# Sheet lifter arm for laser cutter loading

**Who and why**
- We supply builders of laser cutters. Their customers load steel sheet by hand or wait for the shop crane.
- We want a column-mounted vacuum lifter arm, guided by one operator, that moves sheet from a stack to the cutter's bed.

**Work**
- 300 kg payload; sheet up to 3,000 × 1,500 mm
- 4 m reach, working in to 1.8 m, over at least 180° round the column
- Pick from 100 mm above the floor; lay on a bed 900 mm high
- Raise a full load at 40 mm/s or more
- Turn the sheet through at least 300°
- 100 N at the handle starts the arm moving; it stays where it is left

**Room**
- Headroom 3.6 m; floor area 2.2 × 1.2 m
- When parked, all overhead steel within 2.8 m of the column's axis
- Complete mass 630 kg, to ship with the cutter

**Site**
- Reinforced concrete floor, 200 mm thick
- Shop air at 6 to 8 bar, 1,000 l/min at most, through a DN 7.2 coupling
- An electric supply is possible, but the builder must then wire and approve it
- Indoors, 5 to 40 °C, with metal dust

**Safety**
- EN 13155 and EN 14238
- Lifts a 125% proof load; the grip holds at least twice the payload
- Losing the air supply or a tube drops nothing
- A hanging sheet can't be released by mistake

**Business**
- 120 a year
- Works cost €14,000 or less

The designer's answer:

## What 300 kg at 4 m does to a column

The payload alone gives 300 × 9.81 × 4 = 11.8 kN·m. I allow 141 kg for the suction frame and lifting unit, which adds 5.5 kN·m. The links add about 4. The column must therefore take 21 kN·m in any direction of the swing, and a joint 1.65 m from the load about 7.5 kN·m.

Nothing drives the arm sideways, so stiffness matters as much as strength. If a joint's axis leans, the load runs downhill.

## Layout, and what loses

| Choice | Taken | Rejected, and why |
|---|---|---|
| Reach | Two links, 2,350 and 1,650 mm, folding in a level plane | A straight 4 m jib with a trolley still sticks out 4 m when parked; the limit is 2.8 m |
| Inner link | Welded truss | One 180 × 100 × 4 tube on edge bends about 6 mrad with the elbow at 90°: 7,500 × 0.006 = 45 N·m of drift. The column's lean adds about 30, and the elbow's friction holds 52 at most |
| Shoulder | One bearing, with two rollers 685 mm below | A slewing ring 0.2 m across carries the moment as a 105 kN couple and needs machined flanges; here it is 31 kN |
| Lift | Hanging air cylinder | An electric hoist needs wiring and approval, while the air is there anyway for the vacuum |
| Bore | 125 mm | 100 mm pulls 4.2 kN at 6 bar; the proof load needs 4.9 kN |

## Column and shoulder

The column is 219 × 8 pipe: 21 × 10⁶ / 270,000 mm³ = 78 MPa. The edge of the 32 mm hose hole sees about three times that, still under S355's yield.

A self-aligning 22211 bearing on a hollow pin carries the weight and a 31 kN side pull. The rollers stand 48° either side of the link, so each bears 31 / (2 cos 48°) = 23 kN. I estimate 26 kN with the elbow bent, and a contact pressure near 1,340 MPa. S355 would yield under that, so rollers and track are tempered 42CrMo4. The track's wall is 17 mm, tapering to the pipe's 8 mm at its seams. Each roller's axle is 2 mm eccentric; turning it levels the jib.

Two sprung phenolic pads rub on the column head: 2 × 0.3 × 1,050 N × 0.11 m = 69 N·m, adjustable to 100. Two more at the elbow give 37 to 52 N·m. Buffers beside the shoulder pads end the swing at 220°.

## Links and elbow

The inner truss is shallowest at its outer end, where the chords' centres are 191 mm apart: 9.6 kN·m / 0.191 m = 50 kN, or 23 MPa of direct stress. Its tubes lie 180 mm wide because a bent elbow twists the link by 7.5 kN·m.

The elbow has two opposed 30209 taper rollers. Their pressure centres are about 225 mm apart, so each carries 33 kN. The 45 mm pin screws into the upper clevis and so sets the bearings. A rubber-sleeved peg stops the elbow at 140° each way.

## Lifting, holding and letting go

At 4.5 bar the cylinder pulls 11,468 mm² × 0.45 MPa = 5.16 kN. Payload, frame and rod need 4.1 kN, and the proof load 4.9 kN. The locked regulator thus also limits overload.

The holding valve, slack sensor and lowering valve screw one into the next at the cylinder's port. No tube stands under the load's pressure.

The sensor allows release only below 0.5 bar under the piston. Even the empty hanging frame keeps an estimated 0.85 bar or more there, so a hanging sheet blocks its own release.

## Turning without a rotary union

The hoses coil round the rod, which saves a rotary union but requires a stop. Two 90° dogs that met directly would leave 180° of turn. A loose 90° idler between them gives 360°. The torque passes to a 17 mm hexagon shaft inside the rod, then through the hanger to the jib.

## Suction frame

Four cross arms under a 2,400 mm beam carry ten 220 mm cups. Eight of them hold 8 × 1,700 N = 13.6 kN at 60 kPa, 4.6 times the payload. The sealed beam stores 54 × 94 × 2,390 mm = 12 litres of vacuum. Each arm has its own ejector and non-return valve, so a leak in one doesn't empty the others. Steel blocks over the ejectors balance the handle.

## Making 120 a year

Patterns and dies would be spread over too few pieces to suit the €14,000 aim. Nearly everything starts as stock section, plate or bar.

| Pieces | Material | Process | What it asks of the shape |
|---|---|---|---|
| Truss tubes, beam, arms | S355 | Sawn, MAG welded | Straight cuts; vents in closed hollows |
| Lugs, pads, yoke, brackets | S355, S235 | Laser or plasma cut | Flat outlines; fine threads and seats cut later |
| Column head, hub, cartridge | S355 | Turned | Bearing seat in a cartridge that is never welded |
| Track, rollers, pins | 42CrMo4 | Turned; pins ground | Track preheated for its seams |
| Roller axles | 16MnCr5 | Turned, case hardened, ground | Races for needle bearings |
| Swivel parts | C45 | Turned, milled | Dogs inside the grease space |
| Box covers, panel | DC01 | Laser cut, folded | Relief beside bends |
| Stem guides | Brass | Turned | One chucking for thread and bore |

Cylinder, cups, valves, ejectors, bearings and seals are bought.

## Hoses, assembly and service

Two 12 mm tubes climb beside the column, enter it at 1,590 mm and pass through the pin's 28 mm bore, then run along both links.

Anchor the column and bolt on its legs. Fit the cartridge to the pin, lower the inner link over it and level the jib. Add the outer link, cylinder and frame, then run the tubes. Drag pads come out through their screw holes with the jib in place; at the elbow, the pin's lock plate comes off first. Grease nipples serve the shoulder, rollers, elbow and swivel.

## Check against the brief

| Target | Verdict |
|---|---|
| 300 kg; 3,000 × 1,500 mm sheet | **Missed**: the sizes above carry it only if it is gripped within 100 mm of its middle, which the edge stops below must ensure; the anchors are unproved too |
| Reach 4 m, in to 1.8 m; 180° | Met: 4.0 m, 1.52 m; 220° |
| Pick at 100 mm, lay at 900 mm | Met: cup faces travel from the floor to 1,024 mm; the column's lean costs about 26 mm at full reach |
| 40 mm/s loaded | To be tested; estimate 50, without the drag of the oil proposed below |
| 300° turn | Met: 360° |
| 100 N to start | To be tested; the shoulder's drag asks 100 N·m / 1.52 m = 66 N when folded |
| Stays where left | To be tested; the column must stand plumb within 69 / 21,000 = 3 mrad for the shoulder. The elbow's pads must be screwed tight, which allows (52 − 30) / 7,500 = 3 mrad, less what truss and foot bend |
| Headroom; floor area | Met: 3.22 m; 1.98 × 1.07 m |
| Parked within 2.8 m | Met: 2.43 m |
| 630 kg | **Missed**: the estimate is about 710 kg, and the changes below add to it, the oil alone 12 kg. Can the buyer ship 80 + 12 = 92 kg or more extra? If not, thinner sections must be worked out, at a cost in stiffness that the elbow's pads can still hold |
| Concrete floor | To be tested: about 10 kN on the hardest-pulled of eight M20 anchors, ignoring the legs |
| Air supply | To be tested: four ejectors at about 130 l/min and the lift at 235 make 755 l/min |
| Dust and temperature | To be tested; the shoulder, elbow and roller bearings are sealed, the hanger's ball joint is not, and must get seals or a cover |
| 125% proof load | To be tested: 5.16 kN against 4.9, before seal friction and the changes below. If it falls short, the load regulator must be locked higher; 6 bar would pull 6.88 kN |
| Grip twice the payload | **Missed** on four cups, all that a 2,500 mm sheet covers: gripped 100 mm off its middle across the beam, it hangs (380 + 100) / 760 = 63% of its weight on two of them, and 2 × 1,700 / (0.63 × 2,943) = 1.8 times. The edge stops must centre such a sheet more closely, or the outer cups move inward. Eight cups hold 4.6 times |
| Air loss, safe release | To be tested |
| EN 13155 and EN 14238 | **Missed**: a load torn off the cups can make the frame jump, which the oil below must prevent; the rest is to be tested |
| €14,000 | Not costed; served by stock sections, hand guiding and the coiled hoses, but bought parts and working hours must be priced before release |

Trade-offs, and what must still change:
- The sheet must be gripped within 100 mm of its middle, and closer on four cups. An offset of 100 mm already bends the hollow rod with 294 N·m / 2,726 mm³ = 108 MPa. Adjustable edge stops on the frame must ensure it, at some cost to the proof load's margin. They have to swing up before the sheet is laid, or they'd meet the bed before a thin one does. Still to be worked out are arms that reach 1,500 and 750 mm from the frame's middle, and their way past the outer cups: these stand out to 1,164 + 110 = 1,274 mm, beyond the edge of a 2,500 mm sheet.
- A full load torn off the cups could make the frame jump by an estimated 0.5 m. Oil above the piston, 12,272 mm² × 1,100 mm = 13.5 litres or about 12 kg, must prevent this: it leaves for a tank on the jib through a valve that shuts when the rod rises too fast. Port and valve have to be worked out, and on the way down their drag must stay under (0.85 − 0.5) × 11,468 / 12,272 = 0.33 bar, or the slack sensor could allow a hanging sheet's release.
- If the holding valve's pilot had to empty through its long tube, the frame would settle up to about 50 mm after the lever is released. A quick-exhaust valve in the pilot port shortens that. What is left can still crush a hand; it is to be measured, and may call for slower lowering.
- The hexagon shaft is the weak link of the turn's stop: an estimated 300 N·m gives 325 MPa, against 433 at yield in shear. It carries no weight, so nothing falls if it twists.

The model that follows has no edge stops, no oil with its valve and no seals or cover at the hanger's ball joint, and I won't release it without them; the mass waits for the buyer's answer.

design.py (build123d, millimetres) builds the pieces and their assembly, and ends with product, the parts list, where each made piece names the folder of its shop programs. Part 1 of 4:

FILE: design.py
"""Column-mounted pneumatic vacuum sheet lifter with a folding truss jib: 300 kg at 4 m."""

import math
from collections import namedtuple

from build123d import *


UP = (Align.CENTER, Align.CENTER, Align.MIN)
DOWN = (Align.CENTER, Align.CENTER, Align.MAX)
FOOTED = (Align.CENTER, Align.MIN)
CORNER = (Align.MIN, Align.MIN)
UPRIGHT = Plane.XZ.location  # stands a flat piece up along x
ACROSS = Plane.YZ.location  # stands a flat piece up along y
FLIP = Rot(180, 0, 0)
INLINE = Plane((0, 0, 0), (0, 0, 1), (1, 0, 0)).location  # turns a valve's bore from x to z
X, Y, Z = Vector(1, 0, 0), Vector(0, 1, 0), Vector(0, 0, 1)

Tube = namedtuple("Tube", "w h wall r")
Bar = namedtuple("Bar", "tube length start end place")  # start, end: the mitres
Drilled = namedtuple("Drilled", "at along d depth pitch blind", defaults=(0, False))  # with a pitch it is tapped


def sin(degrees):
    return math.sin(math.radians(degrees))


def cos(degrees):
    return math.cos(math.radians(degrees))


def tan(degrees):
    return math.tan(math.radians(degrees))


def plumb(x):
    return (x, 0), 90


def level(z):
    return (0, z), 0


def beside(line, distance):
    """The parallel line, to the left of one that is given by a point and a slope."""
    (x, z), slope = line
    return (x - distance * sin(slope), z + distance * cos(slope)), slope


def crossing(line, other):
    ((x, z), slope), ((u, v), lean) = line, other
    run = ((u - x) * sin(lean) - (v - z) * cos(lean)) / sin(lean - slope)
    return x + run * cos(slope), z + run * sin(slope)


def member(tube, axis, start, end):
    """A length of tube along a line, mitred to the two lines that it runs between."""
    first, last = crossing(axis, start), crossing(axis, end)
    mitres = [90 - (cut[1] - axis[1]) % 180 for cut in (start, end)]
    return Bar(tube, math.dist(first, last), *mitres, Pos(*first) * Rot(0, 0, axis[1]))


def aim(at, way, toward=None):
    """The place whose z points that way."""
    return Plane(origin=at, z_dir=way, x_dir=toward).location


# Axes
INNER_REACH, OUTER_REACH = 2350, 1650
SHOULDER, ELBOW, TURN = 33.5, -112, 113.5
ELBOW_SWING = 140  # each way
PAYLOAD_KG = 300

# Threads; screws are locked, and the threads of the air circuit sealed, with anaerobic compound
M4, M5, M6, M8, M10, M12, M16, M20, M24 = (4, 0.7), (5, 0.8), (6, 1), (8, 1.25), (10, 1.5), (12, 1.75), (16, 2), (20, 2.5), (24, 3)
G14, G12, NIPPLE_THREAD = (13.157, 1.337), (20.955, 1.814), (8, 1)  # ISO 228 G1/4 and G1/2; DIN 71412 M8 x 1
CLEAR = {4: 4.5, 5: 5.5, 6: 6.6, 8: 9, 10: 11, 12: 13.5, 16: 17.5, 20: 22}
EDGE_BREAK, LEAD_IN, PRESS_LEAD, LONG_LEAD = 0.5, 1, 1.5, 2  # chamfers
RELIEF = 3.15  # width of the grooves that threads run out in
VENT = 6  # closed hollows breathe while they are welded

# Foot and legs
FOOT_X, FOOT_Y, FOOT_T = 660, 800, 20
ANCHORS = [(x, y) for x in (-235, -125, 125, 235) for y in (-310, 310)]
GUSSET_T, GUSSET_REACH, GUSSET_TOE, GUSSET_SNIPE = 12, 320, 150, 12
SPLICE_BOLTS, SPLICE_Z = (185, 290), 65
LEG_LUG_L, LEG_PAD_L, LEG_LUG_H, LEG_LUG_T, LEG_LUG_X = 420, 400, 60, 20, -120
LEG_BOLTS = (-170, -60, 50, 160)  # along the lug
WIDE_LEG = Bar(Tube(250, 80, 4, 8), 1725, 0, 0, None)
WIDE_LEG_END, WIDE_LEG_ANCHORS, WIDE_LEG_EYE = 85, (240, 355), 35
WIDE_LEG_Y = -FOOT_Y / 2 - LEG_LUG_T - WIDE_LEG.tube.w / 2
LEG_TUBE, LEG_L, LEG_SPLAY, HAUNCH_L = Tube(80, 80, 4, 8), 1320, 10, 280
LEG_FLANGE_W, LEG_FLANGE_H, LEG_FLANGE_T = 140, 195, 15
CHEEK_L, CHEEK_H, CHEEK_T, CHEEK_GAP = 180, 70, 10, GUSSET_T + 0.5
LEG_ROOT = -FOOT_X / 2 - LEG_FLANGE_T
SPLAY_LEG = Bar(LEG_TUBE, LEG_L, LEG_SPLAY, 0, Pos(LEG_ROOT, 0, LEG_TUBE.h / 2) * Rot(0, 0, 180 + LEG_SPLAY))
HAUNCH = Bar(LEG_TUBE, HAUNCH_L, LEG_SPLAY, 0, Pos(0, 0, LEG_TUBE.h) * SPLAY_LEG.place)
CAP_T, CAP_INSET = 5, 2  # end caps stand back from the tube's outside, for the weld

# Column
PIPE_D, PIPE_WALL = 219, 8
TRACK_Z, TRACK_L, TRACK_WALL, TRACK_TAPER = 1720, 260, 17, 36  # the rollers run on a thick, turned length, whose wall thins 1 in 4 to the pipe's
WELD_BEVEL = 6.5  # of the column's butt seams, which fill it
COLUMN_TOP, HEAD_RIM, HEAD_H, HEAD_BOSS = 2500, 40, 60, 110  # the shoulder's drags rub on the head's turned rim
RING_D, RING_T, RING_Z, RING_PITCH, RINGS = 290, 12, 434, 615, 3
RING_BORE, RING_FLATS = 222, 219.4  # the bore passes a pipe that is 1% over size; four flats centre it, and are dressed to the pipe
NECK_Z = TRACK_Z + TRACK_L
PIPE_L, NECK_L = TRACK_Z - FOOT_T, COLUMN_TOP - HEAD_RIM - NECK_Z
RIB_W, RIB_T, RIB_TURN = 35, 10, 68
RIB_L, FOOT_RIB_L = RING_PITCH - RING_T, RING_Z - FOOT_T
HOSE_TURN, HOSE_ENTRY_Z, HOSE_ENTRY_D, COLUMN_CLIP_Z = 118, 1590, 32, 950  # the hoses rise inside the pipe
STOP_TURN, STOP_L, BUFFER_W = 125, 92, 26  # the last stop: a roller would meet it 4 degrees beyond the working stop on the head
STOP_W, STOP_H, STOP_SCREWS, STOP_THREAD_L, BUFFER_T, BUFFER_WASHER_T = 16, 25, (-28, 28), 14, 6, 2  # the buffer straddles a welded lug

# Rolling bearings: taper roller to ISO 355, spherical roller to ISO 15
Taper = namedtuple("Taper", "bore od t b cw roller n angle lean apex s")
Spherical = namedtuple("Spherical", "bore od b sphere roller length n angle")
B30209 = Taper(45, 85, 20.75, 19, 16, 9.4, 19, 14.931, 13.06, -129.426, 143.826)
B22211 = Spherical(55, 100, 25, 91, 11.5, 9.5, 19, 9)
CUP_GRIP, RING_GRIP, CONE_PLAY = 0.04, 0.02, 0.01  # outer rings P7; inner rings m5 on the shoulder pin, h6 on the elbow pin

# Friction drags: two pads at the shoulder and two at the elbow, each pressed by a stack of disc springs; a screw sets each, and it is renewed through that screw's hole
DISC_OD, DISC_ID, DISC_T, DISC_FREE = 20, 10.2, 1.1, 1.55  # DIN 2093 A 20
DISC_FITTED = (DISC_T + DISC_FREE) / 2  # half its travel: 1050 N
DRAG_HOLE, DRAG_PLAY, DRAG_PAD_H, DRAG_DISCS = 21, 0.2, 12, 8
DRAG_STEM_D, DRAG_STEM_L = 10, 8  # the pad's stem guides the discs
DRAG_H = DRAG_PAD_H + DRAG_DISCS * DISC_FITTED
DRAG_TURN, DRAG_Z = 28, COLUMN_TOP - 15  # either side of the inner link: 69 N m at a friction of 0.3, and up to 100 by their screws
DRAG_BLOCK_T, DRAG_BLOCK_R, DRAG_BLOCK_SIDE = 50, 154, 22  # its faces for the screws stand so far from the column's axis, and reach so far to each side
ELBOW_DRAGS = [(58 * cos(20), side * 58 * sin(20)) for side in (-1, 1)]  # 37 N m, and up to 52 by their screws
DRAG_SCREW_L, DRAG_THREAD_L = 20, 33

# Working stop of the shoulder: buffers on the drag block's wings meet a lug on the head, so that the bearing takes the blow and both rollers stay on their track
SHOULDER_SWING = 220
HEAD_STOP_W, HEAD_STOP_L = 30, 37
WING_BUFFER_D, WING_BUFFER_L, WING_BUFFER_R, BUFFER_DISC_T, BUFFER_STUD_L = 30, 25, 131, 2, 12
WING_TURN, WING_BACK = 180 - SHOULDER_SWING / 2, HEAD_STOP_W / 2 + WING_BUFFER_L  # a wing's end lies parallel to the lug that it meets

# Shoulder; heights are from the column's top. Its one bearing aligns itself, and the rollers alone keep the jib level
PIN_SHANK, PIN_GRIP, PIN_COLLAR_D, PIN_COLLAR_H, PIN_STEP_D, PIN_BORE = 60, 0.09, 80, 18, 65, 28
PIN_THREAD, PIN_THREAD_FROM, PIN_THREAD_TO, PIN_RELIEF_D, PIN_RELIEF = (55, 2), 49, 61, 52, 4
PIN_JOURNAL, PIN_NECK_D, PIN_TOP, BEARING_Z = B22211.bore + RING_GRIP, 40, 148, 22
HUB_D, HUB_BORE, HUB_H, HUB_PLAY = 140, 120, 117, 0.4  # a plain sleeve, with room for what welding does to it
CARTRIDGE_Z, CARTRIDGE_FLANGE_D, CARTRIDGE_FLANGE_T, CARTRIDGE_WAIST = 3, 150, 6, 90  # holds the bearing, and is never welded
CARTRIDGE_NIP = 0.1  # it is so much shorter than the hub, which flange and cover clamp
CARTRIDGE_D, CARTRIDGE_H = HUB_BORE - HUB_PLAY, CARTRIDGE_FLANGE_T + HUB_H - CARTRIDGE_NIP
CARTRIDGE_SEAT, CARTRIDGE_SEAT_L = B22211.od - CUP_GRIP, BEARING_Z + B22211.b - CARTRIDGE_Z
COVER_T, COVER_SPIGOT, COVER_RECESS, COVER_BORE, COVER_SEAL_D, COVER_SEAL_DEPTH = 12, 4, 84, 56, 62, 7.5
COVER_SPIGOT_D, COVER_SCREW_R, COVER_NIPPLE_R, COVER_THREAD_L = CARTRIDGE_WAIST - 0.2, 52.5, 37, 16
COVER_SCREWS = [(COVER_SCREW_R * cos(a), COVER_SCREW_R * sin(a)) for a in range(45, 360, 90)]

# Inner link
TRUSS = Tube(100, 180, 4, 8)
TRUSS_TOP, TRUSS_TAIL, TRUSS_END = 2615, -95, 1960
ROOT_X, POST_X, SHORT_POST_X = 205, 780, 1315  # the faces toward the column
BELLY_Z, BELLY_SLOPE, RISING_SLOPE, FALLING_SLOPE = 1925, 13.5, 45, -29
YOKE_Z, YOKE_T, YOKE_GAP = 1780, 20, 100
YOKE_TOP = YOKE_Z + 2 * YOKE_T + YOKE_GAP
CEILING = level(TRUSS_TOP - TRUSS.w)
BELLY = ((ROOT_X + TRUSS.w, BELLY_Z), BELLY_SLOPE)
DECK = beside(BELLY, TRUSS.w)
INNER_TOP = member(TRUSS, level(TRUSS_TOP - TRUSS.w / 2), plumb(TRUSS_TAIL), plumb(TRUSS_END))
INNER_BOTTOM = member(TRUSS, beside(BELLY, TRUSS.w / 2), plumb(ROOT_X + TRUSS.w), plumb(TRUSS_END))
ROOT_POST = member(TRUSS, plumb(ROOT_X + TRUSS.w / 2), level(YOKE_TOP), CEILING)
YOKE_POST = member(TRUSS, plumb(ROOT_X + TRUSS.w / 2), level(YOKE_Z + YOKE_T), level(YOKE_TOP - YOKE_T))
LONG_POST = member(TRUSS, plumb(POST_X + TRUSS.w / 2), DECK, CEILING)
SHORT_POST = member(TRUSS, plumb(SHORT_POST_X + TRUSS.w / 2), DECK, CEILING)
RISING_BRACE = member(TRUSS, beside((crossing(DECK, plumb(ROOT_X + TRUSS.w)), RISING_SLOPE), -TRUSS.w / 2), DECK, plumb(POST_X))
FALLING_BRACE = member(TRUSS, beside((crossing(DECK, plumb(SHORT_POST_X)), FALLING_SLOPE), -TRUSS.w / 2), plumb(POST_X + TRUSS.w), DECK)
DRAG_BLOCK_Z = TRUSS_TOP - TRUSS.w - DRAG_BLOCK_T
INNER_CLIPS = (520, 1850)
TAG_X, TAG_Z, TAG_W, TAG_L, TAG_T, TAG_RING_D, TAG_RING_T = 1325, 2535, 55, 140, 1, 40, 2  # the inspection tag, on the top chord's near side
END_PLATE_T, END_PLATE_W, END_PLATE_H, END_PLATE_Z = 12, 188, 300, 2317

# Yoke and rollers
ROLLER_D, ROLLER_L, ROLLER_ANGLE, ROLLER_PLAY = 60, 96, 48, 0.02
ROLLER_CROWN = 6000  # radius: no edge bears with the yoke 3.6 mrad askew, and 26 kN press with 1340 MPa where the tempered track bears 1500
ROLLER_END_D = ROLLER_D - (ROLLER_L / 2 - LONG_LEAD) ** 2 / ROLLER_CROWN
ROLLER_R = (PIPE_D + ROLLER_D) / 2 + ROLLER_PLAY
ROLLERS = [(ROLLER_R * cos(ROLLER_ANGLE), side * ROLLER_R * sin(ROLLER_ANGLE)) for side in (-1, 1)]
ROLLER_Z = YOKE_Z + YOKE_T + YOKE_GAP / 2
YOKE_EAR, YOKE_THROAT, YOKE_HALF, YOKE_END = 32, 114, 96, 311
AXLE_D, AXLE_PLAY, AXLE_ROOT, RACE_L = 30, 0.02, 0.6, YOKE_GAP + 1
AXLE_SHANK, ROLLER_BORE = AXLE_D - AXLE_PLAY, 36.98  # needles on h6, their cups in N6
ECCENTRIC, AXLE_TURN = 2, ROLLER_ANGLE - 90  # turning an axle moves its roller 2 mm in or out, and so levels the jib
AXLES = [(x + ECCENTRIC * cos(AXLE_TURN), y + side * ECCENTRIC * sin(AXLE_TURN)) for side, (x, y) in zip((-1, 1), ROLLERS)]
AXLE_TOP_D, AXLE_FOOT_D, JOURNAL_PLAY, AXLE_FOOT_L, AXLE_THREAD_L = 36, 22, 0.1, YOKE_T - 1, 22
AXLE_AF, AXLE_FLAT_H, AXLE_FLAT_ROOT, AXLE_PLATE_D, AXLE_PLATE_T = 27, 10, 1, 36, 6
AXLE_H = YOKE_GAP + YOKE_T + AXLE_FLAT_H
THRUST_WASHER_T, THRUST_WASHER_PLAY = 1.5, 0.3  # 1 mm of end play in all
GREASE_HOLE, GREASE_Z, GREASE_THREAD_L = 4, 71, 8  # grease goes down the axle, and out between the bearings on its unloaded side

# Elbow
KNUCKLE_D, KNUCKLE_Z, KNUCKLE_H, KNUCKLE_BORE = 140, 2367, 250, 75
KNUCKLE_SEAT, KNUCKLE_SEAL_D, KNUCKLE_SEAL_DEPTH, CONE_DEPTH = B30209.od - CUP_GRIP, 90, 10.5, 11
SPACER_D, SPACER_H, SPACER_BORE = 70, 14, 45.1
NOSE_T, NOSE_W, NOSE_H, NOSE_LIP = 8, 116, 240, 4
NOSE_X, NOSE_Z = TRUSS_END + END_PLATE_T, KNUCKLE_Z + (KNUCKLE_H - NOSE_H) / 2
NOSE_L = INNER_REACH - NOSE_X
NOSE_SIDE_L = NOSE_L - math.sqrt((KNUCKLE_D / 2) ** 2 - (NOSE_W / 2) ** 2)
CLEVIS_T, CLEVIS_W, CLEVIS_PLAY = 40, 100, 2
UPPER_CLEVIS_Z = KNUCKLE_Z + KNUCKLE_H - CONE_DEPTH + SPACER_H
LOWER_CLEVIS_Z = KNUCKLE_Z + CONE_DEPTH - SPACER_H - CLEVIS_PLAY - CLEVIS_T
ELBOW_PIN_FOOT, ELBOW_PIN_SEAT, ELBOW_PIN_AF, ELBOW_PIN_HEX_H = 55, 16, 30, 20
ELBOW_PIN_PLAY, ELBOW_TIP_PLAY = 0.3, 0.1  # for clevises that are welded on a dummy pin; the link's weight always takes it up the same way
ELBOW_THREAD, ELBOW_THREAD_L, ELBOW_RELIEF_D = (20, 1.5), 24, 17.7  # the pin screws into the upper clevis, and so sets the bearings
ELBOW_PIN_Z = LOWER_CLEVIS_Z + CLEVIS_PLAY
ELBOW_PIN_L = UPPER_CLEVIS_Z + ELBOW_PIN_SEAT - CLEVIS_PLAY - ELBOW_PIN_Z  # up to its thread
ELBOW_PIN_STEPS = (ELBOW_PIN_FOOT - ELBOW_PIN_PLAY, B30209.bore - CONE_PLAY, CLEVIS_T)  # foot, tip, shoulder
KEEPER_T, KEEPER_PLAY, KEEPER_SCREW_R, KEEPER_THREAD_L = 8, 0.6, 39, 16
KEEPER_SCREWS = [(KEEPER_SCREW_R * cos(a), KEEPER_SCREW_R * sin(a)) for a in range(45, 360, 90)]
PEG_D, PEG_L, PEG_PLAY, BUMPER_D, BUMPER_L = 30, 284, 0.4, 45, 40  # the peg runs through both decks
PEG_BACK = (CLEVIS_W + BUMPER_D) / 2 / sin(ELBOW_SWING)
PEG_Z = NOSE_Z + NOSE_H - NOSE_LIP - PEG_L

# Outer link
JIB = Tube(60, 80, 4, 8)
KING_TUBE = JIB._replace(wall=8, r=12)  # the upper clevis bends it at mid-span
KING_X, KING_FOOT, KING_TOP, QUEEN_X, MAST_X = 230, 2310, 2935, 790, 1485
RIDGE = ((KING_X + JIB.w, 2930), 4)
KEEL = ((KING_X + JIB.w, 2314), 29)
EAVES, KEEL_TOP = beside(RIDGE, -JIB.w), beside(KEEL, JIB.w)
STRUT_BACK, JIB_BRACE_SLOPE = ((-30, UPPER_CLEVIS_Z + CLEVIS_T), 45), -22
KING_POST = member(KING_TUBE, plumb(KING_X + JIB.w / 2), level(KING_FOOT), level(KING_TOP))
OUTER_TOP = member(JIB, beside(RIDGE, -JIB.w / 2), plumb(KING_X + JIB.w), plumb(MAST_X))
OUTER_BOTTOM = member(JIB, beside(KEEL, JIB.w / 2), plumb(KING_X + JIB.w), plumb(crossing(KEEL_TOP, EAVES)[0]))  # ends plumb between the gussets
QUEEN_POST = member(JIB, plumb(QUEEN_X + JIB.w / 2), KEEL_TOP, EAVES)
JIB_BRACE = member(JIB, beside((crossing(KEEL_TOP, plumb(QUEEN_X)), JIB_BRACE_SLOPE), -JIB.w / 2), plumb(KING_X + JIB.w), KEEL_TOP)
STRUT = member(JIB, beside(STRUT_BACK, -JIB.w / 2), level(UPPER_CLEVIS_Z + CLEVIS_T), plumb(KING_X))
MAST_TUBE, MAST_FOOT, MAST_TOP = Tube(50, 120, 4, 8), 2715, 3215
HEAD_POST = member(MAST_TUBE, plumb(MAST_X + MAST_TUBE.w / 2), level(MAST_FOOT), level(MAST_TOP))
HEAD_GUSSET_T, HEAD_GUSSET_X, HEAD_GUSSET_KNEE, HEAD_GUSSET_CREST, HEAD_GUSSET_FOOT, HEAD_GUSSET_TOP = 6, 1240, 1390, 1420, 2900, 3040
OUTER_CLIPS = (370, 1270)

# Hanger
HANGER_Z = 2955
PAD_W, PAD_H, PAD_T, PAD_Z, BRACKET_T = 116, 110, 15, 2980, 12
BRACKET_BOLTS = [(y, z) for y in (-43, 43) for z in (-35, 35)]
BRACKET_X = MAST_X + MAST_TUBE.w + PAD_T
FORK_T, FORK_R, FORK_GAP, FORK_H = 12, 30, 28, 95  # the eye meets the cheeks within the ball joint's tilt, and so passes them the torque of the swivel's stop
EYE_T, EYE_R, EYE_W, EYE_LIP_D, CROWN_T = 20, 30, 70, 32, 15
BALL_BORE, BALL_OD, BALL_W, BALL_RING_W, BALL_D = 20, 35, 16, 12, 29  # ISO 12240-1 GE 20: the cylinder hangs plumb both ways
EYE_SEAT, EYE_SEAT_Z = BALL_OD - RING_GRIP, (EYE_T - BALL_RING_W) / 2
BALL_SPACER_D, BALL_SPACER_L = 24, (FORK_GAP - BALL_W) / 2 - 0.1  # the nut draws the cheeks up to them
PIVOT_HOLE, PIVOT_L, PIVOT_NECK, PIVOT_THREAD_L = 20.25, 50, 4.8, 22  # ISO 7379 20 x 50: its shoulder runs through both cheeks or lugs

# Cylinder, 125 mm bore with the faces of ISO 15552; heights are from its front face
CYLINDER_Z, CYLINDER_L, CYLINDER_BORE, BARREL_D = 1535, 1360, 125, 133
CYLINDER_CAP_W, CYLINDER_CAP_H, CYLINDER_SPIGOT, CYLINDER_NOSE_D, CYLINDER_NOSE_H = 140, 40, 6, 60, 25
TIE_RODS = [(x, y) for x in (-55, 55) for y in (-55, 55)]
TIE_ROD_BACK = 24
ROD_D, ROD_THREAD, ROD_THREAD_L, PISTON_H = 32, (27, 2), 54, 40
STROKE, STROKE_LEFT = 1100, 80
TORQUE_AF, TORQUE_PLAY, TORQUE_HEAD_AF, TORQUE_HEAD_H = 17, 0.1, 36, 12  # a hexagon shaft hangs from the rear cap into the hollow rod, and keeps that from turning
TORQUE_BUSH_AF, TORQUE_BUSH_L, TORQUE_BUSH_DEPTH = 27, 60, 120  # it slides in a bush deep in the piston, so that some of it is always free to twist
TORQUE_SHAFT_L = CYLINDER_CAP_H + CYLINDER_SPIGOT + STROKE + TORQUE_BUSH_DEPTH + 4
ROD_BORE, ROD_BORE_L = 20, STROKE + TORQUE_BUSH_DEPTH + 10  # blind, and open only to the vented side of the piston
LIFT_BAR, AIR_BAR, MOST_BAR = 4.5, 6, 8  # the load regulator, the inlet regulator, the shop's line
FILL_JET, DRAIN_JET, EXHAUST_JET, LOWERING_JET = 2.4, 3.2, 7, 1.5  # the throttles into and out of the lower port, of the upper port, and of the lowering button
SLACK_BAR = 0.5  # under the piston; the empty frame never hangs on less than 0.85
PULL_AREA = math.pi / 4 * (CYLINDER_BORE**2 - ROD_D**2)

# Swivel; heights are from its body's lower end
SWIVEL_Z, SWIVEL_D, SWIVEL_H, SWIVEL_BORE, SWIVEL_CHAMFER = 378, 58, 101, 48, 6
SWIVEL_THREAD, SWIVEL_THREAD_L, SWIVEL_RELIEF_D = (50, 1.5), 20, 50.5
SWIVEL_BUSH_D, SWIVEL_BUSH_L, SWIVEL_PIN_D, SWIVEL_PIN_L, SWIVEL_PIN_Z, SWIVEL_DRAIN = 36, 40, 10, 40, 42, 6
SWIVEL_SCREW_Z, SWIVEL_SCREW_L = 11, 12  # locks the tongue's thread
THRUST_BALL_BEARING_BORE = 30  # bore of the shaft washer
THRUST_BALL_BEARING_OD = 47  # outside diameter of the housing washer
THRUST_BALL_BEARING_H = 11  # height
THRUST_BALL_BEARING_HB = 32  # bore of the housing washer, clear of the shaft
THRUST_BALL_BEARING_R = 0.6  # smallest corner radius of the washers
THRUST_BALL_BEARING_BALL = 6.35  # ball diameter
THRUST_BALL_BEARING_N = 17  # balls
ROD_NUT_D, ROD_NUT_H, ROD_NUT_SPIGOT_D, ROD_NUT_SPIGOT_BORE, ROD_NUT_SPIGOT = 44, 17, THRUST_BALL_BEARING_BORE - 0.02, 27.5, 3
THRUST_Z = SWIVEL_H - SWIVEL_BUSH_L - THRUST_BALL_BEARING_H
ROD_SHOULDER_Z = SWIVEL_Z + SWIVEL_H - SWIVEL_BUSH_L + 0.5
TONGUE_D, TONGUE_T, TONGUE_L, TONGUE_FLANGE, TONGUE_THREAD_L, TONGUE_RELIEF_D = 50, 27, 76, 6, 18, 47.5
TONGUE_RECESS_D, TONGUE_FLOOR = 30, 7  # takes the rod's end when the frame is set down
LUG_T, LUG_GAP, LUG_BOLT_Z = 12, TONGUE_T + 0.4, 340
LUG_PLATE_L, LUG_PLATE_W, LUG_PLATE_T, WINDOW_PLAY = 62, 72, 10, 0.6  # the tongue stands in the windows of two plates, under and over the lugs, which keep the frame from tipping
LUG_H = 50

# Stop of the frame's turn, inside the swivel: a dog on the tongue passes under one on the rod nut
DOG_ANGLE, DOG_H, DOG_D, IDLER_BORE = 90, 7, SWIVEL_BORE - 0.4, ROD_THREAD[0] + 2
IDLER_H, IDLER_PLAY, IDLER_SWING = 2 * DOG_H, 0.3, 180 - DOG_ANGLE
TONGUE_CHAMFER = (SWIVEL_THREAD[0] - DOG_D) / 2
TURN_MIDDLE, TURN_SWING = 90, 2 * IDLER_SWING  # from the outer link; each way
ROD_NUT_LAND_D, ROD_NUT_LAND = SWIVEL_BORE - 0.2, 3  # the body backs the nut against its dog's push

# Suction frame
BEAM_TUBE, BEAM_L, BEAM_Z = Tube(60, 100, 3, 6), 2390, 200
BEAM = Bar(BEAM_TUBE, BEAM_L, 0, 0, Pos(-BEAM_L / 2, 0, BEAM_Z + BEAM_TUBE.h / 2))
LUG_Z = BEAM_Z + BEAM_TUBE.h + LUG_PLATE_T
ARM_TUBE, ARM_L, ARM_PITCH, PORT_CAP_T = Tube(60, 60, 3, 6), 860, 776, 10
ARM = Bar(ARM_TUBE, ARM_L, 0, 0, Pos(0, -ARM_L / 2, BEAM_Z - ARM_TUBE.h / 2) * Rot(0, 0, 90))
ARMS = [(k - 1.5) * ARM_PITCH for k in range(4)]
ARM_Z = BEAM_Z - ARM_TUBE.h
ARM_CUPS, THIRD_CUP = (-380, 380), 100
CUPS = [(x, y) for x in ARMS for y in ARM_CUPS] + [(x, THIRD_CUP) for x in (ARMS[0], ARMS[-1])]  # both end arms alike
BOSS_D, BOSS_H, BOSS_WAY, PORT_Z, GAUGE_PORT_X = 24, 12, 14, 242, -180

# Cups and their stems
CUP_D, CUP_BACK_D, CUP_H, CUP_HUB_D, CUP_HUB_H, CUP_Z = 220, 160, 36, 56, 54, 4
CUP_JET, CUP_JET_L = 1.5, 3  # a cup that has lost its seal draws only 17 l/min
STEM_D, STEM_PLAY, STEM_BORE, STEM_HEAD_D, STEM_HEAD_H, STEM_TRAVEL = 16, 0.07, 8, 21, 9, 25
STEM_THREAD, STEM_THREAD_L, STEM_RELIEF_D, STEM_CROSS_HOLE, STEM_CENTRE = (14, 1.5), 18, 11.7, 4, 9
STEM_PAD_L, STEM_PAD_W, STEM_PAD_T, STEM_WAY = 70, 44, 12, 25
GUIDE_AF, GUIDE_HEX_H, GUIDE_THREAD, GUIDE_THREAD_TO, GUIDE_RELIEF_D = 30, 12, (24, 1.5), 30, 21.7
GUIDE_NOSE_D, GUIDE_NOSE = 19.5, 28  # inside the spring; the stem is guided over 75, and slides with the cup pushed at its lip
O_RING_CORD, O_RING_GROOVE, O_RING_SLOT, O_RING_Z = 2, 19.3, 2.65, 6
STEM_Z, GUIDE_Z = CUP_Z + CUP_HUB_H, ARM_Z - STEM_PAD_T - GUIDE_HEX_H
GUIDE_H = BEAM_Z - ARM_TUBE.wall - STEM_TRAVEL - STEM_HEAD_H - GUIDE_Z  # at full travel the stem's head meets the arm's top wall
STEM_L = GUIDE_Z + GUIDE_H - STEM_Z
SPRING_D, SPRING_WIRE, SPRING_COILS, SPRING_FREE, SPRING_FITTED = 24, 2, 7, 72, GUIDE_Z - STEM_Z

# Ejector boxes
BOX_L, BOX_W, BOX_Y, BOX_T, BOX_BEND, BOX_END_H, BOX_NOTCH = 200, 100, -220, 2, 2, 30, 1
BOX_BASE_L, BOX_BASE_W, BOX_BASE_T = 190, 90, 10
STANDOFF_L, STANDOFF_STUD, STANDOFF_THREAD_L, STANDOFFS = 40, 9, 18, (-62, 62)
WEIGHT_T = 50  # a block under each cover balances the handle, so that the empty frame hangs level
BOX_H = BOX_BASE_T + STANDOFF_L + WEIGHT_T + BOX_T
UNIT_X, UNIT_W, UNIT_H, UNIT_SCREWS, UNIT_EAR, UNIT_REACH = 24, 38, 38, (-44, 44), 5, 36
UNIT_PORT_X, UNIT_LOW, UNIT_HIGH = 11, 11, 29
# The ports of each unit, across and high: in, out and beam toward the beam; link and arm away from it
FEED_IN, FEED_OUT, EJECTOR_LINK = (-UNIT_PORT_X, UNIT_HIGH), (-UNIT_PORT_X, UNIT_LOW), (-UNIT_PORT_X, UNIT_LOW)
PILOT_IN, PILOT_OUT, VALVE_LINK = (UNIT_PORT_X, UNIT_LOW), (UNIT_PORT_X, UNIT_HIGH), (UNIT_PORT_X, UNIT_LOW)
BEAM_PORT = ARM_PORT = (-UNIT_PORT_X, UNIT_HIGH)

# Handle; lengths are along its slope
RAIL_TUBE, RAIL_X, RAIL_Z, RAIL_L, RAIL_SLOPE, GRIP_DROOP = Tube(30, 30, 2, 4), 295, 268, 1280, 25, 20
RAIL_FOOT_L, RAIL_FOOT_H, RAIL_FOOT_T, RAIL_PAD_T, RAIL_BOLTS = 110, 46, 10, 12, (-38, 38)
RAIL_Y = BEAM_TUBE.w / 2 + RAIL_PAD_T + RAIL_FOOT_T
RAIL_END = (RAIL_Y + RAIL_L * cos(RAIL_SLOPE), RAIL_Z + RAIL_L * sin(RAIL_SLOPE))
RAIL = member(RAIL_TUBE, ((RAIL_Y, RAIL_Z), RAIL_SLOPE), plumb(RAIL_Y), (RAIL_END, 90 - GRIP_DROOP))
RUNG = Bar(RAIL_TUBE._replace(wall=1.5, r=3), 2 * RAIL_X - RAIL_TUBE.h, 0, 0, None)
RUNGS = (780, 990)
RAIL_CAP_H, RAIL_CAP_T = 42, 3
GRIP_D, GRIP_WALL, GRIP_BEND, GRIP_REACH = 22, 1.5, 55, 125
PANEL_FROM, PANEL_L, PANEL_T = 975, 300, 1.5
PANEL_LIP_L, PANEL_LIP_H, PANEL_BEND, PANEL_NOTCH = RUNG.length - 4, 20, 1.5, 1  # its free edge is folded down between the rails
LEVERS, LEVER_Y, LEVER_L, LEVER_SWING = (-120, 120), 1130, 84, 20
VALVE_SCREWS, VALVE_PORTS, VALVE_DEPTH, VALVE_NECK, LEVER_PIVOT = (-28, 28), (-26, 0, 26), 40, 30, 14
CASE_L, CASE_W, CASE_DEPTH = 80, 40, 34  # of the alarm and the interlock, under the panel
ALARM_Y, INTERLOCK_Y = 1205, 1060
ALARM_PORTS, INTERLOCK_PORTS = (-10, 10), (-20, 0, 20)  # beam, gauge; outlet, inlet, pilot
GAUGE_LEAN = 80  # the bracket's bend: the dial looks 15 degrees above level toward the grip, and within 47 of the eye over the whole lift
GAUGE_BRACKET_W, GAUGE_BRACKET_T, GAUGE_BEND, GAUGE_CORNER = 76, 2, 2, 8  # the alarm's screws hold it
GAUGE_HEEL, GAUGE_TOE, GAUGE_LEAF_L, GAUGE_UP = 12, 14, 84, 56  # its foot, from the screws; its leaf, from the bend
GAUGE_LEAF = Pos(0, GAUGE_TOE, GAUGE_BEND + GAUGE_BRACKET_T) * Rot(GAUGE_LEAN, 0, 0) * Pos(0, 0, -GAUGE_BEND - GAUGE_BRACKET_T)
GAUGE_TUBE_Y, GAUGE_TUBE_HOLE = 1135, 14
GUARD_W, GUARD_L, GUARD_H, GUARD_T, GUARD_BEND, GUARD_SKIRT, GUARD_TOP, GUARD_CORNER = 92, 120, 90, 2, 2, 20, 36, 10

# Air fittings
HOSE_D, TUBE_D = 12, 8
PushIn = namedtuple("PushIn", "tube hexagon body length axis reach insert way")
PUSH_8, PUSH_12 = PushIn(TUBE_D, 16, 15, 21, 15.5, 23.5, 18.5, 6), PushIn(HOSE_D, 20, 20, 26, 17.5, 30, 23, 8.5)
CHECK_12 = PUSH_12._replace(length=40)
UNION_L, UNIONS = 48, ((-235, 282, 343), (-267, 258, 324))  # the jib's blue and red tubes part from the inlet's here
REGULATOR_W, REGULATOR_DEPTH, REGULATOR_H, REGULATOR_SCREWS = 50, 55, 40, ((-15, -13), (15, 13))
REGULATOR_Y, REGULATOR_Z = -60, 2010
INLET_Y, INLET_Z = 235, 130
BRANCH_PORTS = (17.5, 39.5)
CLIP_SCREW, CLIP_T, CLIP_W = 22, 2, 12
CLIP_LIFT = HOSE_D / 2 + CLIP_T
INNER_WRAP, OUTER_WRAP, WRAP_T, WRAP_RISE = (950, 1295), (445, 775), 1.5, 16
CYLINDER_TIES, RAIL_TIES, TIE_W, TIE_T = (250, 1000), (450, 720), 4.8, 1.3
BUNDLE_W, BUNDLE_H = 29, 23  # three wide tubes and two narrow ones, drawn tight
COIL = [(70, -45, 1281), (100, 10, 1150), (60, 95, 1095), (-60, 105, 1128), (-139, 10, 1089), (-60, -95, 1030), (60, -80, 1035), (100, 10, 1020), (50, 90, 962), (-50, 105, 918),
        (-154, 110, 858), (-193, 130, 777), (-130, 170, 660), (-43, 230, 560), (-40, 290, 470)]  # the bundle's way round the rod
COIL_TURN, COIL_TIES = 37.5, (4, 10, 13)  # the points that are tied

# Sizes of bought parts
HEX_HEADS = {10: (16, 6.4), 12: (18, 7.5), 16: (24, 10), 20: (30, 12.5)}  # ISO 4017: across flats, height
CAP_HEADS = {4: (7, 3), 5: (8.5, 4), 6: (10, 5), 8: (13, 6), 12: (18, 10)}  # ISO 4762: diameter, key
BUTTON_HEADS = {4: (7.6, 2.2, 2.5), 8: (14, 4.4, 5)}  # ISO 7380: diameter, height, key
NUTS = {16: (14.8, 19.6), 20: (18, 24)}  # height of ISO 4032, and of ISO 7040 with its insert
WASHER_T = 3  # ISO 7089, 16 and 20 mm
PIVOT_NUT_H = 16

GREASE_NIPPLE_D = 8  # thread, major diameter
GREASE_NIPPLE_DEEP = 5.5  # length of the thread
GREASE_NIPPLE_AF = 9  # hexagon, across flats
GREASE_NIPPLE_BODY = 3  # height of the hexagon
GREASE_NIPPLE_ANGLE = 0  # the head's lean from the thread's axis
GREASE_NIPPLE_Z = 3  # height at which the head's axis leaves the thread's
GREASE_NIPPLE_OUT = 0  # along the head's axis to its foot
GREASE_NIPPLE_HEAD = 6.5  # diameter of the head's bead, which the coupler grips

NEEDLE_BEARING_BORE = 30  # shaft diameter, inside the needles
NEEDLE_BEARING_OD = 37  # outside diameter, once pressed in
NEEDLE_BEARING_L = 22  # width
NEEDLE_BEARING_SEAL = 2  # width of the lip seal at its outer end
NEEDLE_BEARING_LIP = 29.2  # free bore of the seal's lip, which the shaft stretches
NEEDLE_BEARING_NEEDLE = 2.5  # needle diameter
NEEDLE_BEARING_N = 31  # needles
NEEDLE_BEARING_WALL = 1.0  # cup wall

PISTON_Z = CYLINDER_L - CYLINDER_CAP_H - CYLINDER_SPIGOT - PISTON_H - (STROKE - STROKE_LEFT)
PISTON_SEALS, PISTON_GROOVE, PISTON_SEAL_H = (5, 27), 111, 8
ROD_SEAL_D, ROD_SEAL_H, ROD_BUSH_D, ROD_BUSH_L, ROD_BUSH_Z = 42, 7, 36, 20, -10
CYLINDER_PORT = (CYLINDER_CAP_W / 2, 0, CYLINDER_CAP_H / 2)

CUP_DISC_D, CUP_DISC_Z, CUP_DISC_T = 148, 24, 6

# Screwed one into the next at the cylinder's lower port, so that no tube stands under the load's pressure: lowering valve, slack sensor, holding valve
STACK_D, STACK_AF, STACK_WAY, STACK_STUD, STACK_THREAD_L, STACK_REACH = 30, 27, 10, 12, 14, 38
LOWERING_L, LOWERING_OUTLET = 40, (32, 0, 24)
BUTTON_D, BUTTON_H, BUTTON_TRAVEL = 22, 10, 4  # flush in its collar
SENSOR_L, SENSOR_LOOP, SENSOR_PORTS = 30, (-STACK_REACH, 0, 16), ((30, -8.5, 47), (30, 8.5, 47))  # feed, signal
HOLDING_L, HOLDING_PILOT, HOLDING_THREAD_L = 72, (-22, 0, 36), 8
EXHAUST_L, EXHAUST_SIDE = 32, 11  # the quick-exhaust valve in the pilot port: heights of its tube's mouth and of its silencer

BALL_VALVE_MINI_D = 13.157  # thread, major diameter
BALL_VALVE_MINI_BORE = 8  # bore
BALL_VALVE_MINI_L = 42  # length, end to end
BALL_VALVE_MINI_DEEP = 9  # depth of the female thread
BALL_VALVE_MINI_MALE = 9  # length of the male thread
BALL_VALVE_MINI_AF = 20  # both hexagons, across flats
BALL_VALVE_MINI_BALL = 11.2  # ball diameter
BALL_VALVE_MINI_STEM = 5  # stem diameter
BALL_VALVE_MINI_H = 27  # from the pipe's axis to the handle's top
BALL_VALVE_MINI_REACH = 24  # length of the T handle

# Places
BASE = Location()
INNER = Rot(0, 0, SHOULDER)
OUTER = INNER * Pos(INNER_REACH, 0, 0) * Rot(0, 0, ELBOW)
LIFT = OUTER * Pos(OUTER_REACH, 0, 0)
FACING = LIFT * Rot(0, 0, COIL_TURN)
FRAME = LIFT * Rot(0, 0, TURN)
HANDLE = FRAME * Pos(0, RAIL_Y, RAIL_Z) * Rot(RAIL_SLOPE, 0, 0)
PANEL = HANDLE * Pos(0, 0, RAIL_TUBE.w / 2)


def tapped(at, along, thread, depth, blind=False):
    return Drilled(at, along, thread[0], depth, thread[1], blind)


def vent(bar, share=0.5):
    """A breather in the far side of a truss member."""
    return Drilled((share * bar.length, 0, -bar.tube.h / 2), Z, VENT, bar.tube.wall)


def on_pipe(turn, z):
    """A point on a length of the column's pipe, and the way into it."""
    return (PIPE_D / 2 * cos(turn), PIPE_D / 2 * sin(turn), z), Vector(-cos(turn), -sin(turn), 0)


def radial(turn, out, aside=0):
    """In plan, the point so far out along a ray from the column's axis, and so far to the left of it."""
    return out * cos(turn) - aside * sin(turn), out * sin(turn) + aside * cos(turn)


# Holes that are drilled and tapped
PIPE_HOLES = [tapped(*on_pipe(HOSE_TURN, COLUMN_CLIP_Z - FOOT_T), M4, PIPE_WALL + 1), Drilled(*on_pipe(HOSE_TURN, HOSE_ENTRY_Z - FOOT_T), HOSE_ENTRY_D, PIPE_WALL + 3)]
STOP_HOLES = [tapped((x, 0, STOP_H), -Z, M8, STOP_THREAD_L, True) for x in STOP_SCREWS]
DRAG_BLOCK_HOLES = [tapped((*radial(side * DRAG_TURN, DRAG_BLOCK_R), DRAG_Z - DRAG_BLOCK_Z), Vector(radial(side * DRAG_TURN, -1)), M24, DRAG_THREAD_L, True) for side in (-1, 1)]  # the tap drill runs through, and guides the pad
WING_HOLES = [tapped((*radial(side * WING_TURN, WING_BUFFER_R, -side * WING_BACK), DRAG_Z - DRAG_BLOCK_Z), Vector(radial(side * WING_TURN, 0, -side)), M8, STOP_THREAD_L, True) for side in (-1, 1)]
INLET_GUSSET_HOLES = [tapped((INLET_Y - PIPE_D / 2 + y, INLET_Z - FOOT_T + z, GUSSET_T), -Z, M4, GUSSET_T) for y, z in REGULATOR_SCREWS]
LEG_PAD_HOLES = [tapped((x, 0, LEG_LUG_T), -Z, M16, LEG_LUG_T) for x in LEG_BOLTS]
WIDE_LEG_HOLES = [*(Drilled((WIDE_LEG.length - x, 0, WIDE_LEG.tube.h / 2), -Z, CLEAR[20], WIDE_LEG.tube.h) for x in WIDE_LEG_ANCHORS),
                  Drilled((WIDE_LEG.length - WIDE_LEG_EYE, -WIDE_LEG.tube.w / 2, 0), Y, CLEAR[16], WIDE_LEG.tube.wall)]
CARTRIDGE_HOLES = [tapped((x, y, CARTRIDGE_H), -Z, M6, COVER_THREAD_L, True) for x, y in COVER_SCREWS]
COVER_HOLES = [*(Drilled((x, y, COVER_T), -Z, CLEAR[6], COVER_T) for x, y in COVER_SCREWS), tapped((0, COVER_NIPPLE_R, COVER_T), -Z, NIPPLE_THREAD, COVER_T)]
INNER_TOP_HOLES = [*(tapped((x - TRUSS_TAIL, TRUSS.w / 2, -CLIP_SCREW), -Y, M4, TRUSS.wall) for x in INNER_CLIPS),
                   tapped((TAG_X - TRUSS_TAIL, TAG_Z - TRUSS_TOP + TRUSS.w / 2, TRUSS.h / 2), -Z, M4, TRUSS.wall)]
ROOT_POST_HOLES = [*(tapped((REGULATOR_Z - YOKE_TOP + z, TRUSS.w / 2, -REGULATOR_Y - y), -Y, M4, TRUSS.wall) for y, z in REGULATOR_SCREWS), vent(ROOT_POST)]
AXLE_HOLES = [tapped((ECCENTRIC, 0, -AXLE_FOOT_L), Z, M12, AXLE_THREAD_L, True), tapped((ECCENTRIC, 0, AXLE_H), -Z, NIPPLE_THREAD, GREASE_THREAD_L),
              Drilled((ECCENTRIC, 0, AXLE_H), -Z, NIPPLE_THREAD[0] - NIPPLE_THREAD[1], AXLE_H - GREASE_Z + GREASE_HOLE, blind=True),
              Drilled((AXLE_SHANK / 2, 0, GREASE_Z), -X, GREASE_HOLE, AXLE_SHANK / 2 - ECCENTRIC - LONG_LEAD)]
KNUCKLE_HOLES = [tapped((KNUCKLE_D / 2, 0, KNUCKLE_H / 2), -X, NIPPLE_THREAD, (KNUCKLE_D - KNUCKLE_BORE) / 2 + 1)]
UPPER_CLEVIS_HOLES = [tapped((0, 0, 0), Z, ELBOW_THREAD, CLEVIS_T)]

LOWER_CLEVIS_HOLES = [*(tapped((x, y, 0), Z, M8, KEEPER_THREAD_L, True) for x, y in KEEPER_SCREWS),
                      *(hole for x, y in ELBOW_DRAGS for hole in (Drilled((x, y, 0), Z, DRAG_HOLE, CLEVIS_T), tapped((x, y, 0), Z, M24, DRAG_THREAD_L)))]
OUTER_TOP_HOLES = [*(tapped((x - KING_X - JIB.w, JIB.w / 2, -CLIP_SCREW), -Y, M4, JIB.wall) for x in OUTER_CLIPS), vent(OUTER_TOP)]
HEAD_POST_HOLES = [Drilled((PAD_Z - MAST_FOOT + z, -MAST_TUBE.w / 2, y), Y, CLEAR[12], MAST_TUBE.wall) for y, z in BRACKET_BOLTS]  # the pad's drill and tap run out in them
HANGER_PAD_HOLES = [tapped((y, z, PAD_T), -Z, M12, PAD_T) for y, z in BRACKET_BOLTS]
SWIVEL_WALL = (SWIVEL_D - SWIVEL_BORE) / 2 + 1
SWIVEL_HOLES = [tapped((SWIVEL_D / 2, 0, SWIVEL_PIN_Z), -X, NIPPLE_THREAD, SWIVEL_WALL), tapped((SWIVEL_D / 2, 0, SWIVEL_SCREW_Z), -X, M6, SWIVEL_WALL),
                Drilled((-SWIVEL_D / 2, 0, SWIVEL_PIN_Z), X, SWIVEL_DRAIN, SWIVEL_WALL)]  # the last lets spent grease out
# Rod and nut, and body and tongue, are cross drilled together once they are screwed home; here each is drilled alone
ROD_NUT_HOLES = [Drilled((ROD_NUT_D / 2, 0, SWIVEL_PIN_Z - THRUST_Z), -X, SWIVEL_PIN_D, ROD_NUT_D)]
LUG_HOLES = [Drilled((0, 0, LUG_T), -Z, PIVOT_HOLE, LUG_T)]
TONGUE_HOLES = [Drilled((TONGUE_T / 2, 0, LUG_BOLT_Z - SWIVEL_Z), -X, PIVOT_HOLE, TONGUE_T),
                tapped((SWIVEL_THREAD[0] / 2, 0, SWIVEL_SCREW_Z), -X, M6, (SWIVEL_THREAD[0] - TONGUE_RECESS_D) / 2 + 1)]
BEAM_HOLES = [Drilled((BEAM_L / 2 + x, side * BEAM_TUBE.w / 2, PORT_Z - BEAM_Z - BEAM_TUBE.h / 2), -side * Y, BOSS_WAY, BEAM_TUBE.wall) for x, side in [*((x, -1) for x in ARMS), (GAUGE_PORT_X, 1)]]
ARM_HOLES, END_ARM_HOLES = ([Drilled((ARM_L / 2 + y, 0, -ARM_TUBE.h / 2), Z, STEM_WAY, ARM_TUBE.wall) for y in cups] for cups in (ARM_CUPS, (*ARM_CUPS, THIRD_CUP)))
PORT_CAP_HOLES = [tapped((0, 0, PORT_CAP_T), -Z, G14, PORT_CAP_T)]
BOSS_HOLES = [tapped((0, 0, BOSS_H), -Z, G14, BOSS_H)]
STEM_PAD_HOLES = [tapped((0, 0, STEM_PAD_T), -Z, GUIDE_THREAD, STEM_PAD_T)]
STEM_HOLES = [Drilled((STEM_HEAD_D / 2, 0, STEM_L + STEM_HEAD_H / 2), -X, STEM_CROSS_HOLE, STEM_HEAD_D)]
BOX_BASE_HOLES = [*(tapped((x, y, BOX_BASE_T), -Z, M5, BOX_BASE_T) for x in (-UNIT_X, UNIT_X) for y in UNIT_SCREWS), *(tapped((0, y, BOX_BASE_T), -Z, M8, BOX_BASE_T) for y in STANDOFFS)]
WEIGHT_HOLES = [Drilled((0, y, WEIGHT_T), -Z, CLEAR[8], WEIGHT_T) for y in STANDOFFS]
RAIL_PAD_HOLES = [tapped((x, 0, RAIL_PAD_T), -Z, M10, RAIL_PAD_T) for x in RAIL_BOLTS]


# Features that many pieces share

def core(hole):
    """The drill of a hole: for a thread, its tap drill."""
    return round((hole.d - hole.pitch) * 10 + 0.01) / 10 if hole.pitch else hole.d


def drill(holes):
    for hole in holes:
        with Locations(aim(hole.at, hole.along)):
            with Locations((0, 0, -1)):
                Cylinder(hole.d / 2, hole.depth + 1, align=UP, mode=Mode.SUBTRACT)
            if hole.blind:
                floor = hole.depth + 3 * hole.pitch
                Cylinder(core(hole) / 2, floor, align=UP, mode=Mode.SUBTRACT)
                with Locations((0, 0, floor)):
                    Cone(core(hole) / 2, 0, core(hole) / 2 / tan(59), align=UP, mode=Mode.SUBTRACT)


def round_step(d, z0, z1, mode=Mode.ADD):
    with Locations((0, 0, z0)):
        Cylinder(d / 2, z1 - z0, align=UP, mode=mode)


def bore(d, z0, z1):
    round_step(d, z0, z1, Mode.SUBTRACT)


def rims(piece, *places, aside=0):
    """The circular edges at these diameters and heights, about an axis so far along x."""
    circles = piece.edges().filter_by(GeomType.CIRCLE)
    return [e for e in circles for d, z in places if abs(2 * e.radius - d) < 0.005 and (e.arc_center - aside * X - z * Z).length < 0.005]


def hexagon(af, z0, z1, mode=Mode.ADD):
    with BuildSketch(Plane.XY.offset(z0)) as section:
        RegularPolygon(af / 2, 6, major_radius=False)
    extrude(section.sketch, amount=z1 - z0, mode=mode)


def holes(d, places):
    with Locations(*places):
        Circle(d / 2, mode=Mode.SUBTRACT)


def sawn(bar, drilled=()):
    """A tube along x from 0, with its mitres and holes."""
    w, h, wall, r = bar.tube
    with BuildPart() as tube:
        with BuildSketch(Plane.YZ.offset(-w)):
            RectangleRounded(w, h, r)
            RectangleRounded(w - 2 * wall, h - 2 * wall, r - wall, mode=Mode.SUBTRACT)
        extrude(amount=bar.length + 2 * w)
        split(bisect_by=Plane((0, 0, 0), z_dir=(cos(bar.start), -sin(bar.start), 0)))
        split(bisect_by=Plane((bar.length, 0, 0), z_dir=(cos(bar.end), -sin(bar.end), 0)), keep=Keep.BOTTOM)
        drill(drilled)
    return tube.part


def end_cap(tube, thickness=CAP_T, drilled=()):
    with BuildPart() as cap:
        with BuildSketch():
            RectangleRounded(tube.w - 2 * CAP_INSET, tube.h - 2 * CAP_INSET, tube.r - CAP_INSET)
        extrude(amount=thickness)
        drill(drilled)
    return cap.part


def pad(length, width, thickness, hole=0, places=(), drilled=()):
    with BuildPart() as plate:
        with BuildSketch():
            RectangleRounded(length, width, 4)
            if hole:
                holes(hole, places)
        extrude(amount=thickness)
        drill(drilled)
    return plate.part


# Foot and legs

def make_foot_plate():
    with BuildPart() as plate:
        with BuildSketch():
            RectangleRounded(FOOT_X, FOOT_Y, 4)
            holes(CLEAR[20], ANCHORS)
        extrude(amount=FOOT_T)
    return plate.part


def make_gusset(drilled=()):
    reach, shoulder = GUSSET_REACH - PIPE_D / 2, (RING_D - PIPE_D) / 2
    with BuildPart() as gusset:
        with BuildSketch():
            Polygon((GUSSET_SNIPE, 0), (reach, 0), (reach, GUSSET_TOE), (shoulder, FOOT_RIB_L), (0, FOOT_RIB_L), (0, GUSSET_SNIPE), align=None)
            holes(CLEAR[16], [(r - PIPE_D / 2, SPLICE_Z - FOOT_T) for r in SPLICE_BOLTS])
        extrude(amount=GUSSET_T)
        drill(drilled)
    return gusset.part


def make_inlet_gusset():
    return make_gusset(INLET_GUSSET_HOLES)


def make_leg_lug():
    with BuildPart() as lug:
        with BuildSketch():
            Rectangle(LEG_LUG_L, LEG_LUG_H)
            holes(CLEAR[16], [(x, 0) for x in LEG_BOLTS])
        extrude(amount=LEG_LUG_T)
    return lug.part


def make_leg_pad():
    return pad(LEG_PAD_L, LEG_LUG_H, LEG_LUG_T, drilled=LEG_PAD_HOLES)


def make_wide_leg():
    return sawn(WIDE_LEG, WIDE_LEG_HOLES)


def make_splay_leg():
    return sawn(SPLAY_LEG)


def make_haunch():
    return sawn(HAUNCH)


def make_haunch_cap():
    with BuildPart() as cap:
        add(end_cap(LEG_TUBE))
        Cylinder(VENT / 2, CAP_T, align=UP, mode=Mode.SUBTRACT)
    return cap.part


def make_leg_flange():
    return pad(LEG_FLANGE_W, LEG_FLANGE_H, LEG_FLANGE_T)


def make_leg_cheek():
    with BuildPart() as cheek:
        with BuildSketch() as flat:
            Rectangle(CHEEK_L, CHEEK_H, align=(Align.MIN, Align.CENTER))
            fillet(flat.vertices().group_by(Axis.X)[-1], 8)
            holes(CLEAR[16], [(FOOT_X / 2 - r, 0) for r in SPLICE_BOLTS])
        extrude(amount=CHEEK_T)
    return cheek.part


# Column

def pipe(length, drilled=()):
    with BuildPart() as tube:
        round_step(PIPE_D, 0, length)
        bore(PIPE_D - 2 * PIPE_WALL, 0, length)
        drill(drilled)
    return tube.part


def make_column_pipe():
    return pipe(PIPE_L, PIPE_HOLES)


def make_column_track():
    outside, thin, thick = PIPE_D / 2, PIPE_D / 2 - PIPE_WALL, PIPE_D / 2 - TRACK_WALL
    with BuildPart() as track:
        with BuildSketch(Plane.XZ):
            Polygon((thin, 0), (outside, 0), (outside, TRACK_L), (thin, TRACK_L), (thick, TRACK_L - TRACK_TAPER), (thick, TRACK_TAPER), align=None)
        revolve(axis=Axis.Z)
        chamfer(rims(track, (PIPE_D, 0), (PIPE_D, TRACK_L)), WELD_BEVEL)
    return track.part


def make_column_neck():
    return pipe(NECK_L)


def make_column_ring():
    with BuildPart() as ring:
        with BuildSketch():
            Circle(RING_D / 2)
            with BuildSketch(mode=Mode.SUBTRACT):
                Circle(RING_BORE / 2)
                Rectangle(RING_FLATS, RING_FLATS, mode=Mode.INTERSECT)
        extrude(amount=RING_T)
    return ring.part


def make_rib(length=RIB_L):
    with BuildPart() as rib:
        Box(RIB_W, RIB_T, length, align=UP)
    return rib.part


def make_foot_rib():
    return make_rib(FOOT_RIB_L)


def make_column_head():
    with BuildPart() as head:
        round_step(PIPE_D, -HEAD_RIM, 0)
        round_step(HEAD_BOSS, -HEAD_H, -HEAD_RIM)
        bore(PIN_SHANK, -HEAD_H, 0)
        chamfer(rims(head, (PIPE_D, 0), (HEAD_BOSS, -HEAD_H), (PIN_SHANK, 0), (PIN_SHANK, -HEAD_H)), PRESS_LEAD)
        chamfer(rims(head, (PIPE_D, -HEAD_RIM)), WELD_BEVEL)
    return head.part


def make_head_stop():
    with BuildPart() as stop:
        Box(HEAD_STOP_W, HEAD_STOP_W, HEAD_STOP_L, align=UP)
    return stop.part


def make_swing_stop():
    with BuildPart() as stop:
        Box(STOP_L, STOP_W, STOP_H, align=UP)
        drill(STOP_HOLES)
    return stop.part


def make_stop_buffer():
    with BuildPart() as buffer:
        Box(STOP_L, BUFFER_W, STOP_H, align=UP)
        Box(STOP_L, STOP_W, STOP_H - BUFFER_T, align=UP, mode=Mode.SUBTRACT)
        with Locations(*[(x, 0, STOP_H) for x in STOP_SCREWS]):
            Hole(CLEAR[8] / 2)
    return buffer.part


# Shoulder

def make_shoulder_pin():
    shank = PIN_SHANK + PIN_GRIP
    with BuildPart() as pin:
        round_step(shank, -HEAD_H, 0)
        round_step(PIN_COLLAR_D, 0, PIN_COLLAR_H)
        round_step(PIN_STEP_D, PIN_COLLAR_H, BEARING_Z)
        round_step(PIN_JOURNAL, BEARING_Z, PIN_THREAD_FROM - PIN_RELIEF)
        round_step(PIN_RELIEF_D, PIN_THREAD_FROM - PIN_RELIEF, PIN_THREAD_FROM)
        round_step(PIN_THREAD[0], PIN_THREAD_FROM, PIN_THREAD_TO)
        round_step(PIN_NECK_D, PIN_THREAD_TO, PIN_TOP)
        bore(PIN_BORE, -HEAD_H, PIN_TOP)  # the hoses' way
        chamfer(rims(pin, (shank, -HEAD_H), (PIN_COLLAR_D, PIN_COLLAR_H), (PIN_THREAD[0], PIN_THREAD_TO), (PIN_NECK_D, PIN_TOP), (PIN_BORE, PIN_TOP), (PIN_BORE, -HEAD_H)), PRESS_LEAD)
    return pin.part


def make_shoulder_hub():
    with BuildPart() as hub:
        round_step(HUB_D, 0, HUB_H)
        bore(HUB_BORE, 0, HUB_H)
        chamfer(hub.edges().filter_by(GeomType.CIRCLE), LEAD_IN)
    return hub.part


def make_shoulder_cartridge():
    with BuildPart() as cartridge:
        round_step(CARTRIDGE_FLANGE_D, 0, CARTRIDGE_FLANGE_T)
        round_step(CARTRIDGE_D, CARTRIDGE_FLANGE_T, CARTRIDGE_H)
        bore(CARTRIDGE_WAIST, 0, CARTRIDGE_H)
        bore(CARTRIDGE_SEAT, 0, CARTRIDGE_SEAT_L)
        chamfer(rims(cartridge, (CARTRIDGE_FLANGE_D, 0), (CARTRIDGE_SEAT, 0), (CARTRIDGE_D, CARTRIDGE_H), (CARTRIDGE_WAIST, CARTRIDGE_H)), LEAD_IN)
        drill(CARTRIDGE_HOLES)
    return cartridge.part


def make_drag_pad():
    with BuildPart() as shoe:
        round_step(DRAG_HOLE - DRAG_PLAY, 0, DRAG_PAD_H)
        round_step(DRAG_STEM_D, -DRAG_STEM_L, 0)
        chamfer(rims(shoe, (DRAG_HOLE - DRAG_PLAY, DRAG_PAD_H), (DRAG_STEM_D, -DRAG_STEM_L)), EDGE_BREAK)
    return shoe.part


def make_drag_block():
    half = [*(radial(DRAG_TURN, DRAG_BLOCK_R, side * DRAG_BLOCK_SIDE) for side in (-1, 1)), *(radial(WING_TURN, out, -WING_BACK) for out in (WING_BUFFER_R + WING_BUFFER_D / 2, PIPE_D / 3))]
    with BuildPart() as block:  # about the column's axis
        with BuildSketch():
            Polygon(*half, *[(x, -y) for x, y in reversed(half)], align=None)
            Circle(YOKE_THROAT, mode=Mode.SUBTRACT)
        extrude(amount=DRAG_BLOCK_T)
        drill(DRAG_BLOCK_HOLES + WING_HOLES)
    return block.part


def make_shoulder_cover():
    with BuildPart() as cover:
        round_step(HUB_D, 0, COVER_T)
        round_step(COVER_SPIGOT_D, -COVER_SPIGOT, 0)
        bore(COVER_RECESS, -COVER_SPIGOT, 0)
        bore(COVER_BORE, 0, COVER_T)
        bore(COVER_SEAL_D, COVER_T - COVER_SEAL_DEPTH, COVER_T)
        chamfer(rims(cover, (HUB_D, COVER_T), (COVER_SPIGOT_D, -COVER_SPIGOT), (COVER_SEAL_D, COVER_T)), LEAD_IN)
        drill(COVER_HOLES)
    return cover.part
